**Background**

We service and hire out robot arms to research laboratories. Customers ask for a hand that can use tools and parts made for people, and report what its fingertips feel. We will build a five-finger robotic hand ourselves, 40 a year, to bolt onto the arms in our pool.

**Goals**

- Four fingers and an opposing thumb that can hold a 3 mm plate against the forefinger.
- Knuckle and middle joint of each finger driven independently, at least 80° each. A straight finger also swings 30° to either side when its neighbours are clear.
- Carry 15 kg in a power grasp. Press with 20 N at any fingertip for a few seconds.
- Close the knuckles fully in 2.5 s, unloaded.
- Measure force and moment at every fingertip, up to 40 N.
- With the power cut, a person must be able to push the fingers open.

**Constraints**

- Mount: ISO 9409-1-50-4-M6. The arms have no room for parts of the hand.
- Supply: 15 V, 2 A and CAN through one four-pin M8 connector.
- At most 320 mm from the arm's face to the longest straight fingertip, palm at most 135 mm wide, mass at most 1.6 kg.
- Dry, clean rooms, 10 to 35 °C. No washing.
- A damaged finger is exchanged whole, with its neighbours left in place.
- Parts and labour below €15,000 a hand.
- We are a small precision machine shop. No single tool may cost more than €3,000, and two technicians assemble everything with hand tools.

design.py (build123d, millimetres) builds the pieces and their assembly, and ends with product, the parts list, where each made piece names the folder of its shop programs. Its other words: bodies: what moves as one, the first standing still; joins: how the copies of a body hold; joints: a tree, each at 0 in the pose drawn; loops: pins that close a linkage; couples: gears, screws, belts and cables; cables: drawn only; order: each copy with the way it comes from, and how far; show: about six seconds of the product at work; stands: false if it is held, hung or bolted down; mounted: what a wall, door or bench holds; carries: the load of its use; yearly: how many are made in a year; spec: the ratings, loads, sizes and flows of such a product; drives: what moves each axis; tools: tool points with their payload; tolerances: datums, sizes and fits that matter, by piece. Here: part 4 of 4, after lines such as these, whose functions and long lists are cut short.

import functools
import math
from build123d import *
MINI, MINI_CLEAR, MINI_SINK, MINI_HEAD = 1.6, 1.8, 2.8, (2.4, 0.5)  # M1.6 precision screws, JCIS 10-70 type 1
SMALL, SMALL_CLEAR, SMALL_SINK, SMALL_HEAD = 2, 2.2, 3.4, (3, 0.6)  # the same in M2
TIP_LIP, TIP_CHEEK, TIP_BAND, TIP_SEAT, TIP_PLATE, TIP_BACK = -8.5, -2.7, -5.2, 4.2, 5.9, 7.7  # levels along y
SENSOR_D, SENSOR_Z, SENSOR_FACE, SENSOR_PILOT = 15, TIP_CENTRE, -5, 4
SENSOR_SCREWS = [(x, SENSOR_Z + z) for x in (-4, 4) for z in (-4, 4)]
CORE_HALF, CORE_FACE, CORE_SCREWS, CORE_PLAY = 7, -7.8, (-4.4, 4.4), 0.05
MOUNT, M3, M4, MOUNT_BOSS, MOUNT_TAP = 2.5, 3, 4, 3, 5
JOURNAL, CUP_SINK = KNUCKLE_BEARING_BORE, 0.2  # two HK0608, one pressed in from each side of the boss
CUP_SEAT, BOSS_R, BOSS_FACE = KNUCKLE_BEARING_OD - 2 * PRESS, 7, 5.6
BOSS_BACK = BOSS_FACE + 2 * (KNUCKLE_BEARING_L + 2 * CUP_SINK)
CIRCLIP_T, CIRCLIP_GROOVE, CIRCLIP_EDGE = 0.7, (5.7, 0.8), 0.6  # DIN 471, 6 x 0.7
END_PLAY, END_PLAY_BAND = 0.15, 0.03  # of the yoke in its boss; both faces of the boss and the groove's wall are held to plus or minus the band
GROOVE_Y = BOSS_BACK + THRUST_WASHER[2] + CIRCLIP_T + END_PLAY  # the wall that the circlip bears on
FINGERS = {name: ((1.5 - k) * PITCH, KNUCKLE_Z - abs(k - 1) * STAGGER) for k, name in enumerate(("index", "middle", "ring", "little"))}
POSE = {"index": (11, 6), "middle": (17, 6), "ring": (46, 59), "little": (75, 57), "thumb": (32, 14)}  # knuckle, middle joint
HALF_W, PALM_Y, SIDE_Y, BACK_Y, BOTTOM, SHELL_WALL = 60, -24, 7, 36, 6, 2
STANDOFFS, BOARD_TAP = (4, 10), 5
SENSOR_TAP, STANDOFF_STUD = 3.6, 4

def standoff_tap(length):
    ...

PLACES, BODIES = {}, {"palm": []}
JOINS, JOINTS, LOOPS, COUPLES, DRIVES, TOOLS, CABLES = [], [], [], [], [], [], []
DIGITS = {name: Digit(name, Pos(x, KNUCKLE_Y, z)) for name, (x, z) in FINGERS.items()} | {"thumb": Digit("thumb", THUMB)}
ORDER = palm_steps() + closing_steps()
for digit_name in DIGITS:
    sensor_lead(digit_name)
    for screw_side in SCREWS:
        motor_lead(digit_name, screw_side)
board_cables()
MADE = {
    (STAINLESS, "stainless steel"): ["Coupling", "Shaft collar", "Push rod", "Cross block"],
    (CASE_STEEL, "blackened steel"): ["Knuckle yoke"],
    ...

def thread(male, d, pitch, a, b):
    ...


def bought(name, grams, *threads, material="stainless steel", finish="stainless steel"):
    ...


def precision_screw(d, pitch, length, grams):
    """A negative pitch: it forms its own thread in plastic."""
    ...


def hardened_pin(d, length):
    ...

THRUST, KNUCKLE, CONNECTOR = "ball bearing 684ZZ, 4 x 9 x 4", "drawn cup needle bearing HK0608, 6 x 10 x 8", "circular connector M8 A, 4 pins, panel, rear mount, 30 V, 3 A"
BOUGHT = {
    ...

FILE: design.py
    "Tip sensor": bought("capacitive six-axis force/torque sensor, 15 mm, 50 N, 0.25 N m, 5 V, CAN, with 4-way flex lead 1.5 wide and a 2.5 wide tail for a 0.5 mm ZIF socket", 3.2,
                         *[thread(False, MINI, 0.35, (x, TIP_SEAT, z), (x, TIP_SEAT - SENSOR_TAP, z)) for x, z in SENSOR_SCREWS],
                         *[thread(False, MINI, 0.35, (x, SENSOR_FACE, SENSOR_Z), (x, SENSOR_FACE + SENSOR_TAP, SENSOR_Z)) for x in CORE_SCREWS], material="aluminium", finish="black anodised aluminium"),
    "Mini screw": precision_screw(MINI, 0.35, 5, 0.09),
    "Block screw": precision_screw(SMALL, 0.4, 2.5, 0.08),
    "Side screw": precision_screw(SMALL, 0.4, 5, 0.14),
    "Tapping screw": precision_screw(MINI, -0.5, 4, 0.07),
    "Rail screw": precision_screw(MINI, 0.35, 4, 0.08),
    "Circlip": bought("external circlip DIN 471, 6 x 0.7", 0.14, material="spring steel", finish="blackened steel") | {"flexible": True},
    "Insert": {"bought": "INSERT M3x4"},
    "Spacer": bought("round spacer M2.5 x 3, bore 2.7, outside 5, nylon", 0.05, material="pa6", finish="natural white nylon"),
    "Lead bush": bought("slit cable bush of silicone tube 3 x 2, 2.2 long", 0.01, material="silicone rubber", finish="black rubber"),
    "Deck bush": bought("slit cable bush of silicone tube 8 x 6, 4 long", 0.1, material="silicone rubber", finish="black rubber"),
    **{f"Standoff {length}": bought(f"male-female hexagon standoff M2.5 x {length} + 4, 5 across flats, aluminium", round(0.05 * length + 0.05, 2), thread(True, MOUNT, 0.45, (0, 0, 0), (0, 0, -STANDOFF_STUD)),
                                    thread(False, MOUNT, 0.45, (0, 0, length), (0, 0, length - standoff_tap(length))), material="aluminium", finish="aluminium") for length in STANDOFFS},
    "Connector shell": bought(CONNECTOR, 4.5, thread(True, 10, 0.75, (0, 0, 0), (0, 0, 8)), thread(False, 8, 1, (0, 0, 1), (0, 0, 8)), material="brass, nickel plated", finish="nickel"),
    "Connector insert": bought(CONNECTOR, 0.7, material="pa66", finish="black plastic"),
    "Connector contacts": bought(CONNECTOR, 0.6, material="brass, gold plated", finish="gold"),
    "Connector nut": bought(CONNECTOR, 1, thread(False, 10, 0.75, (0, 0, SHELL_WALL), (0, 0, SHELL_WALL + 2.5)), material="brass, nickel plated", finish="nickel"),
    **{name: hardened_pin(*map(float, name[4:].split("x"))) for name in PLACES if name.startswith("Pin")},
    **{name: {"bought": name.replace("Button screw", "ISO7380")} for name in PLACES if name.startswith("Button screw")},
}


def grasp(seconds, **digits):
    move = {}
    for name, (spread, bend, curl) in digits.items():
        move |= {f"{name} spread": spread, f"{name} bend": bend - POSE[name][0], f"{name} curl": curl - POSE[name][1]}
    return {"move": move, "seconds": seconds}


product = {
    "name": "Five-finger robotic hand",
    "yearly": 40,
    "pieces": {name: {"folder": name.lower().replace(" ", "_"), "material": material, "finish": finish} for (material, finish), names in MADE.items() for name in names} | BOUGHT,
    "bodies": BODIES,
    # "glue" in a round seat is retaining compound. Every thread in metal gets a medium threadlocker, which isn't listed
    "joins": JOINS,
    "joints": JOINTS,
    "loops": LOOPS,
    "couples": COUPLES,
    "drives": DRIVES,
    "tools": TOOLS,
    # 15 V, 2 A from the arm: M8 socket, four 0.25 mm2 wires (supply, return, host CAN), main board, 2.5 A fuse and an SMCJ15A, which
    # starts to clamp at 16.7 to 18.5 V and holds 10 A under the bridges' 20 V.
    # 15 V to the driver board by three pairs of the 10-way stack cable, which also carries the bus and ENABLE.
    # 3.3 V, 0.3 A: a step-down converter on each of these boards, for controllers, transceivers and encoders.
    # 5 V, 0.25 A: step-down converter on the main board, 4-way harness, sensor board with a 0.5 A fuse.
    # 15 motors (12 V at 80 % duty, 0.13 A stalled; full duty for seconds, within 2 A in all): half a DRV8848 each, with a
    # current shunt; their encoders go to that channel's STM32G031, which also sums the winding's heat from the shunt and takes
    # the current back to the rated 0.066 A before the motor is too hot.
    # One 6-way flat lead a motor carries both to its keyed socket on the driver board.
    # 5 tip sensors: a 4-way flex lead each (5 V, return, CAN) to a ZIF socket on the sensor board.
    # No brake, fan or stop button: the fingers can be driven back. If the host falls silent they hold their places; only a fault in
    # the hand drops ENABLE on all bridges. The arm's stop circuit cuts the 15 V, and a load is then let go.
    "cables": CABLES,
    "order": ORDER,
    "show": [
        grasp(1.7, index=(16, 4, 4), middle=(6, 4, 4), ring=(-5, 12, 10), little=(-16, 22, 12), thumb=(-12, 18, 4)),  # open and spread
        grasp(1.8, index=(0, 61, 32), middle=(0, 24, 18), ring=(0, 24, 18), little=(0, 28, 20), thumb=(7, 52, 13)),  # pinch a part 1.5 thick
        grasp(1.3, index=(0, 45, 68), middle=(0, 60, 70), ring=(0, 65, 65), little=(0, 70, 60), thumb=(10, 25, 50)),  # power grasp
        grasp(1.6, **{name: (0, *angles) for name, angles in POSE.items()}),
    ],
    "carries": [{"on": [DIGITS[name].grip for name in FINGERS], "newtons": 150, "way": [0, 0.6, 0.8]}],  # 15 kg in a power grasp
    "stands": False,
    "mounted": ["Wrist flange-1"],
    "tolerances": {
        "Finger frame": {"features": [{"at": [0, y, BOSS_R - 1], "place": END_PLAY_BAND} for y in (BOSS_FACE, BOSS_BACK)]},
        "Knuckle yoke": {"features": [{"at": [(JOURNAL + CIRCLIP_GROOVE[0]) / 4, GROOVE_Y, 0], "place": END_PLAY_BAND}]},
    },
    "spec": {"grams": 1300, "volts": 15, "watts": 30, "mates": [["Wrist flange-1", "PCD 50"]]},
}
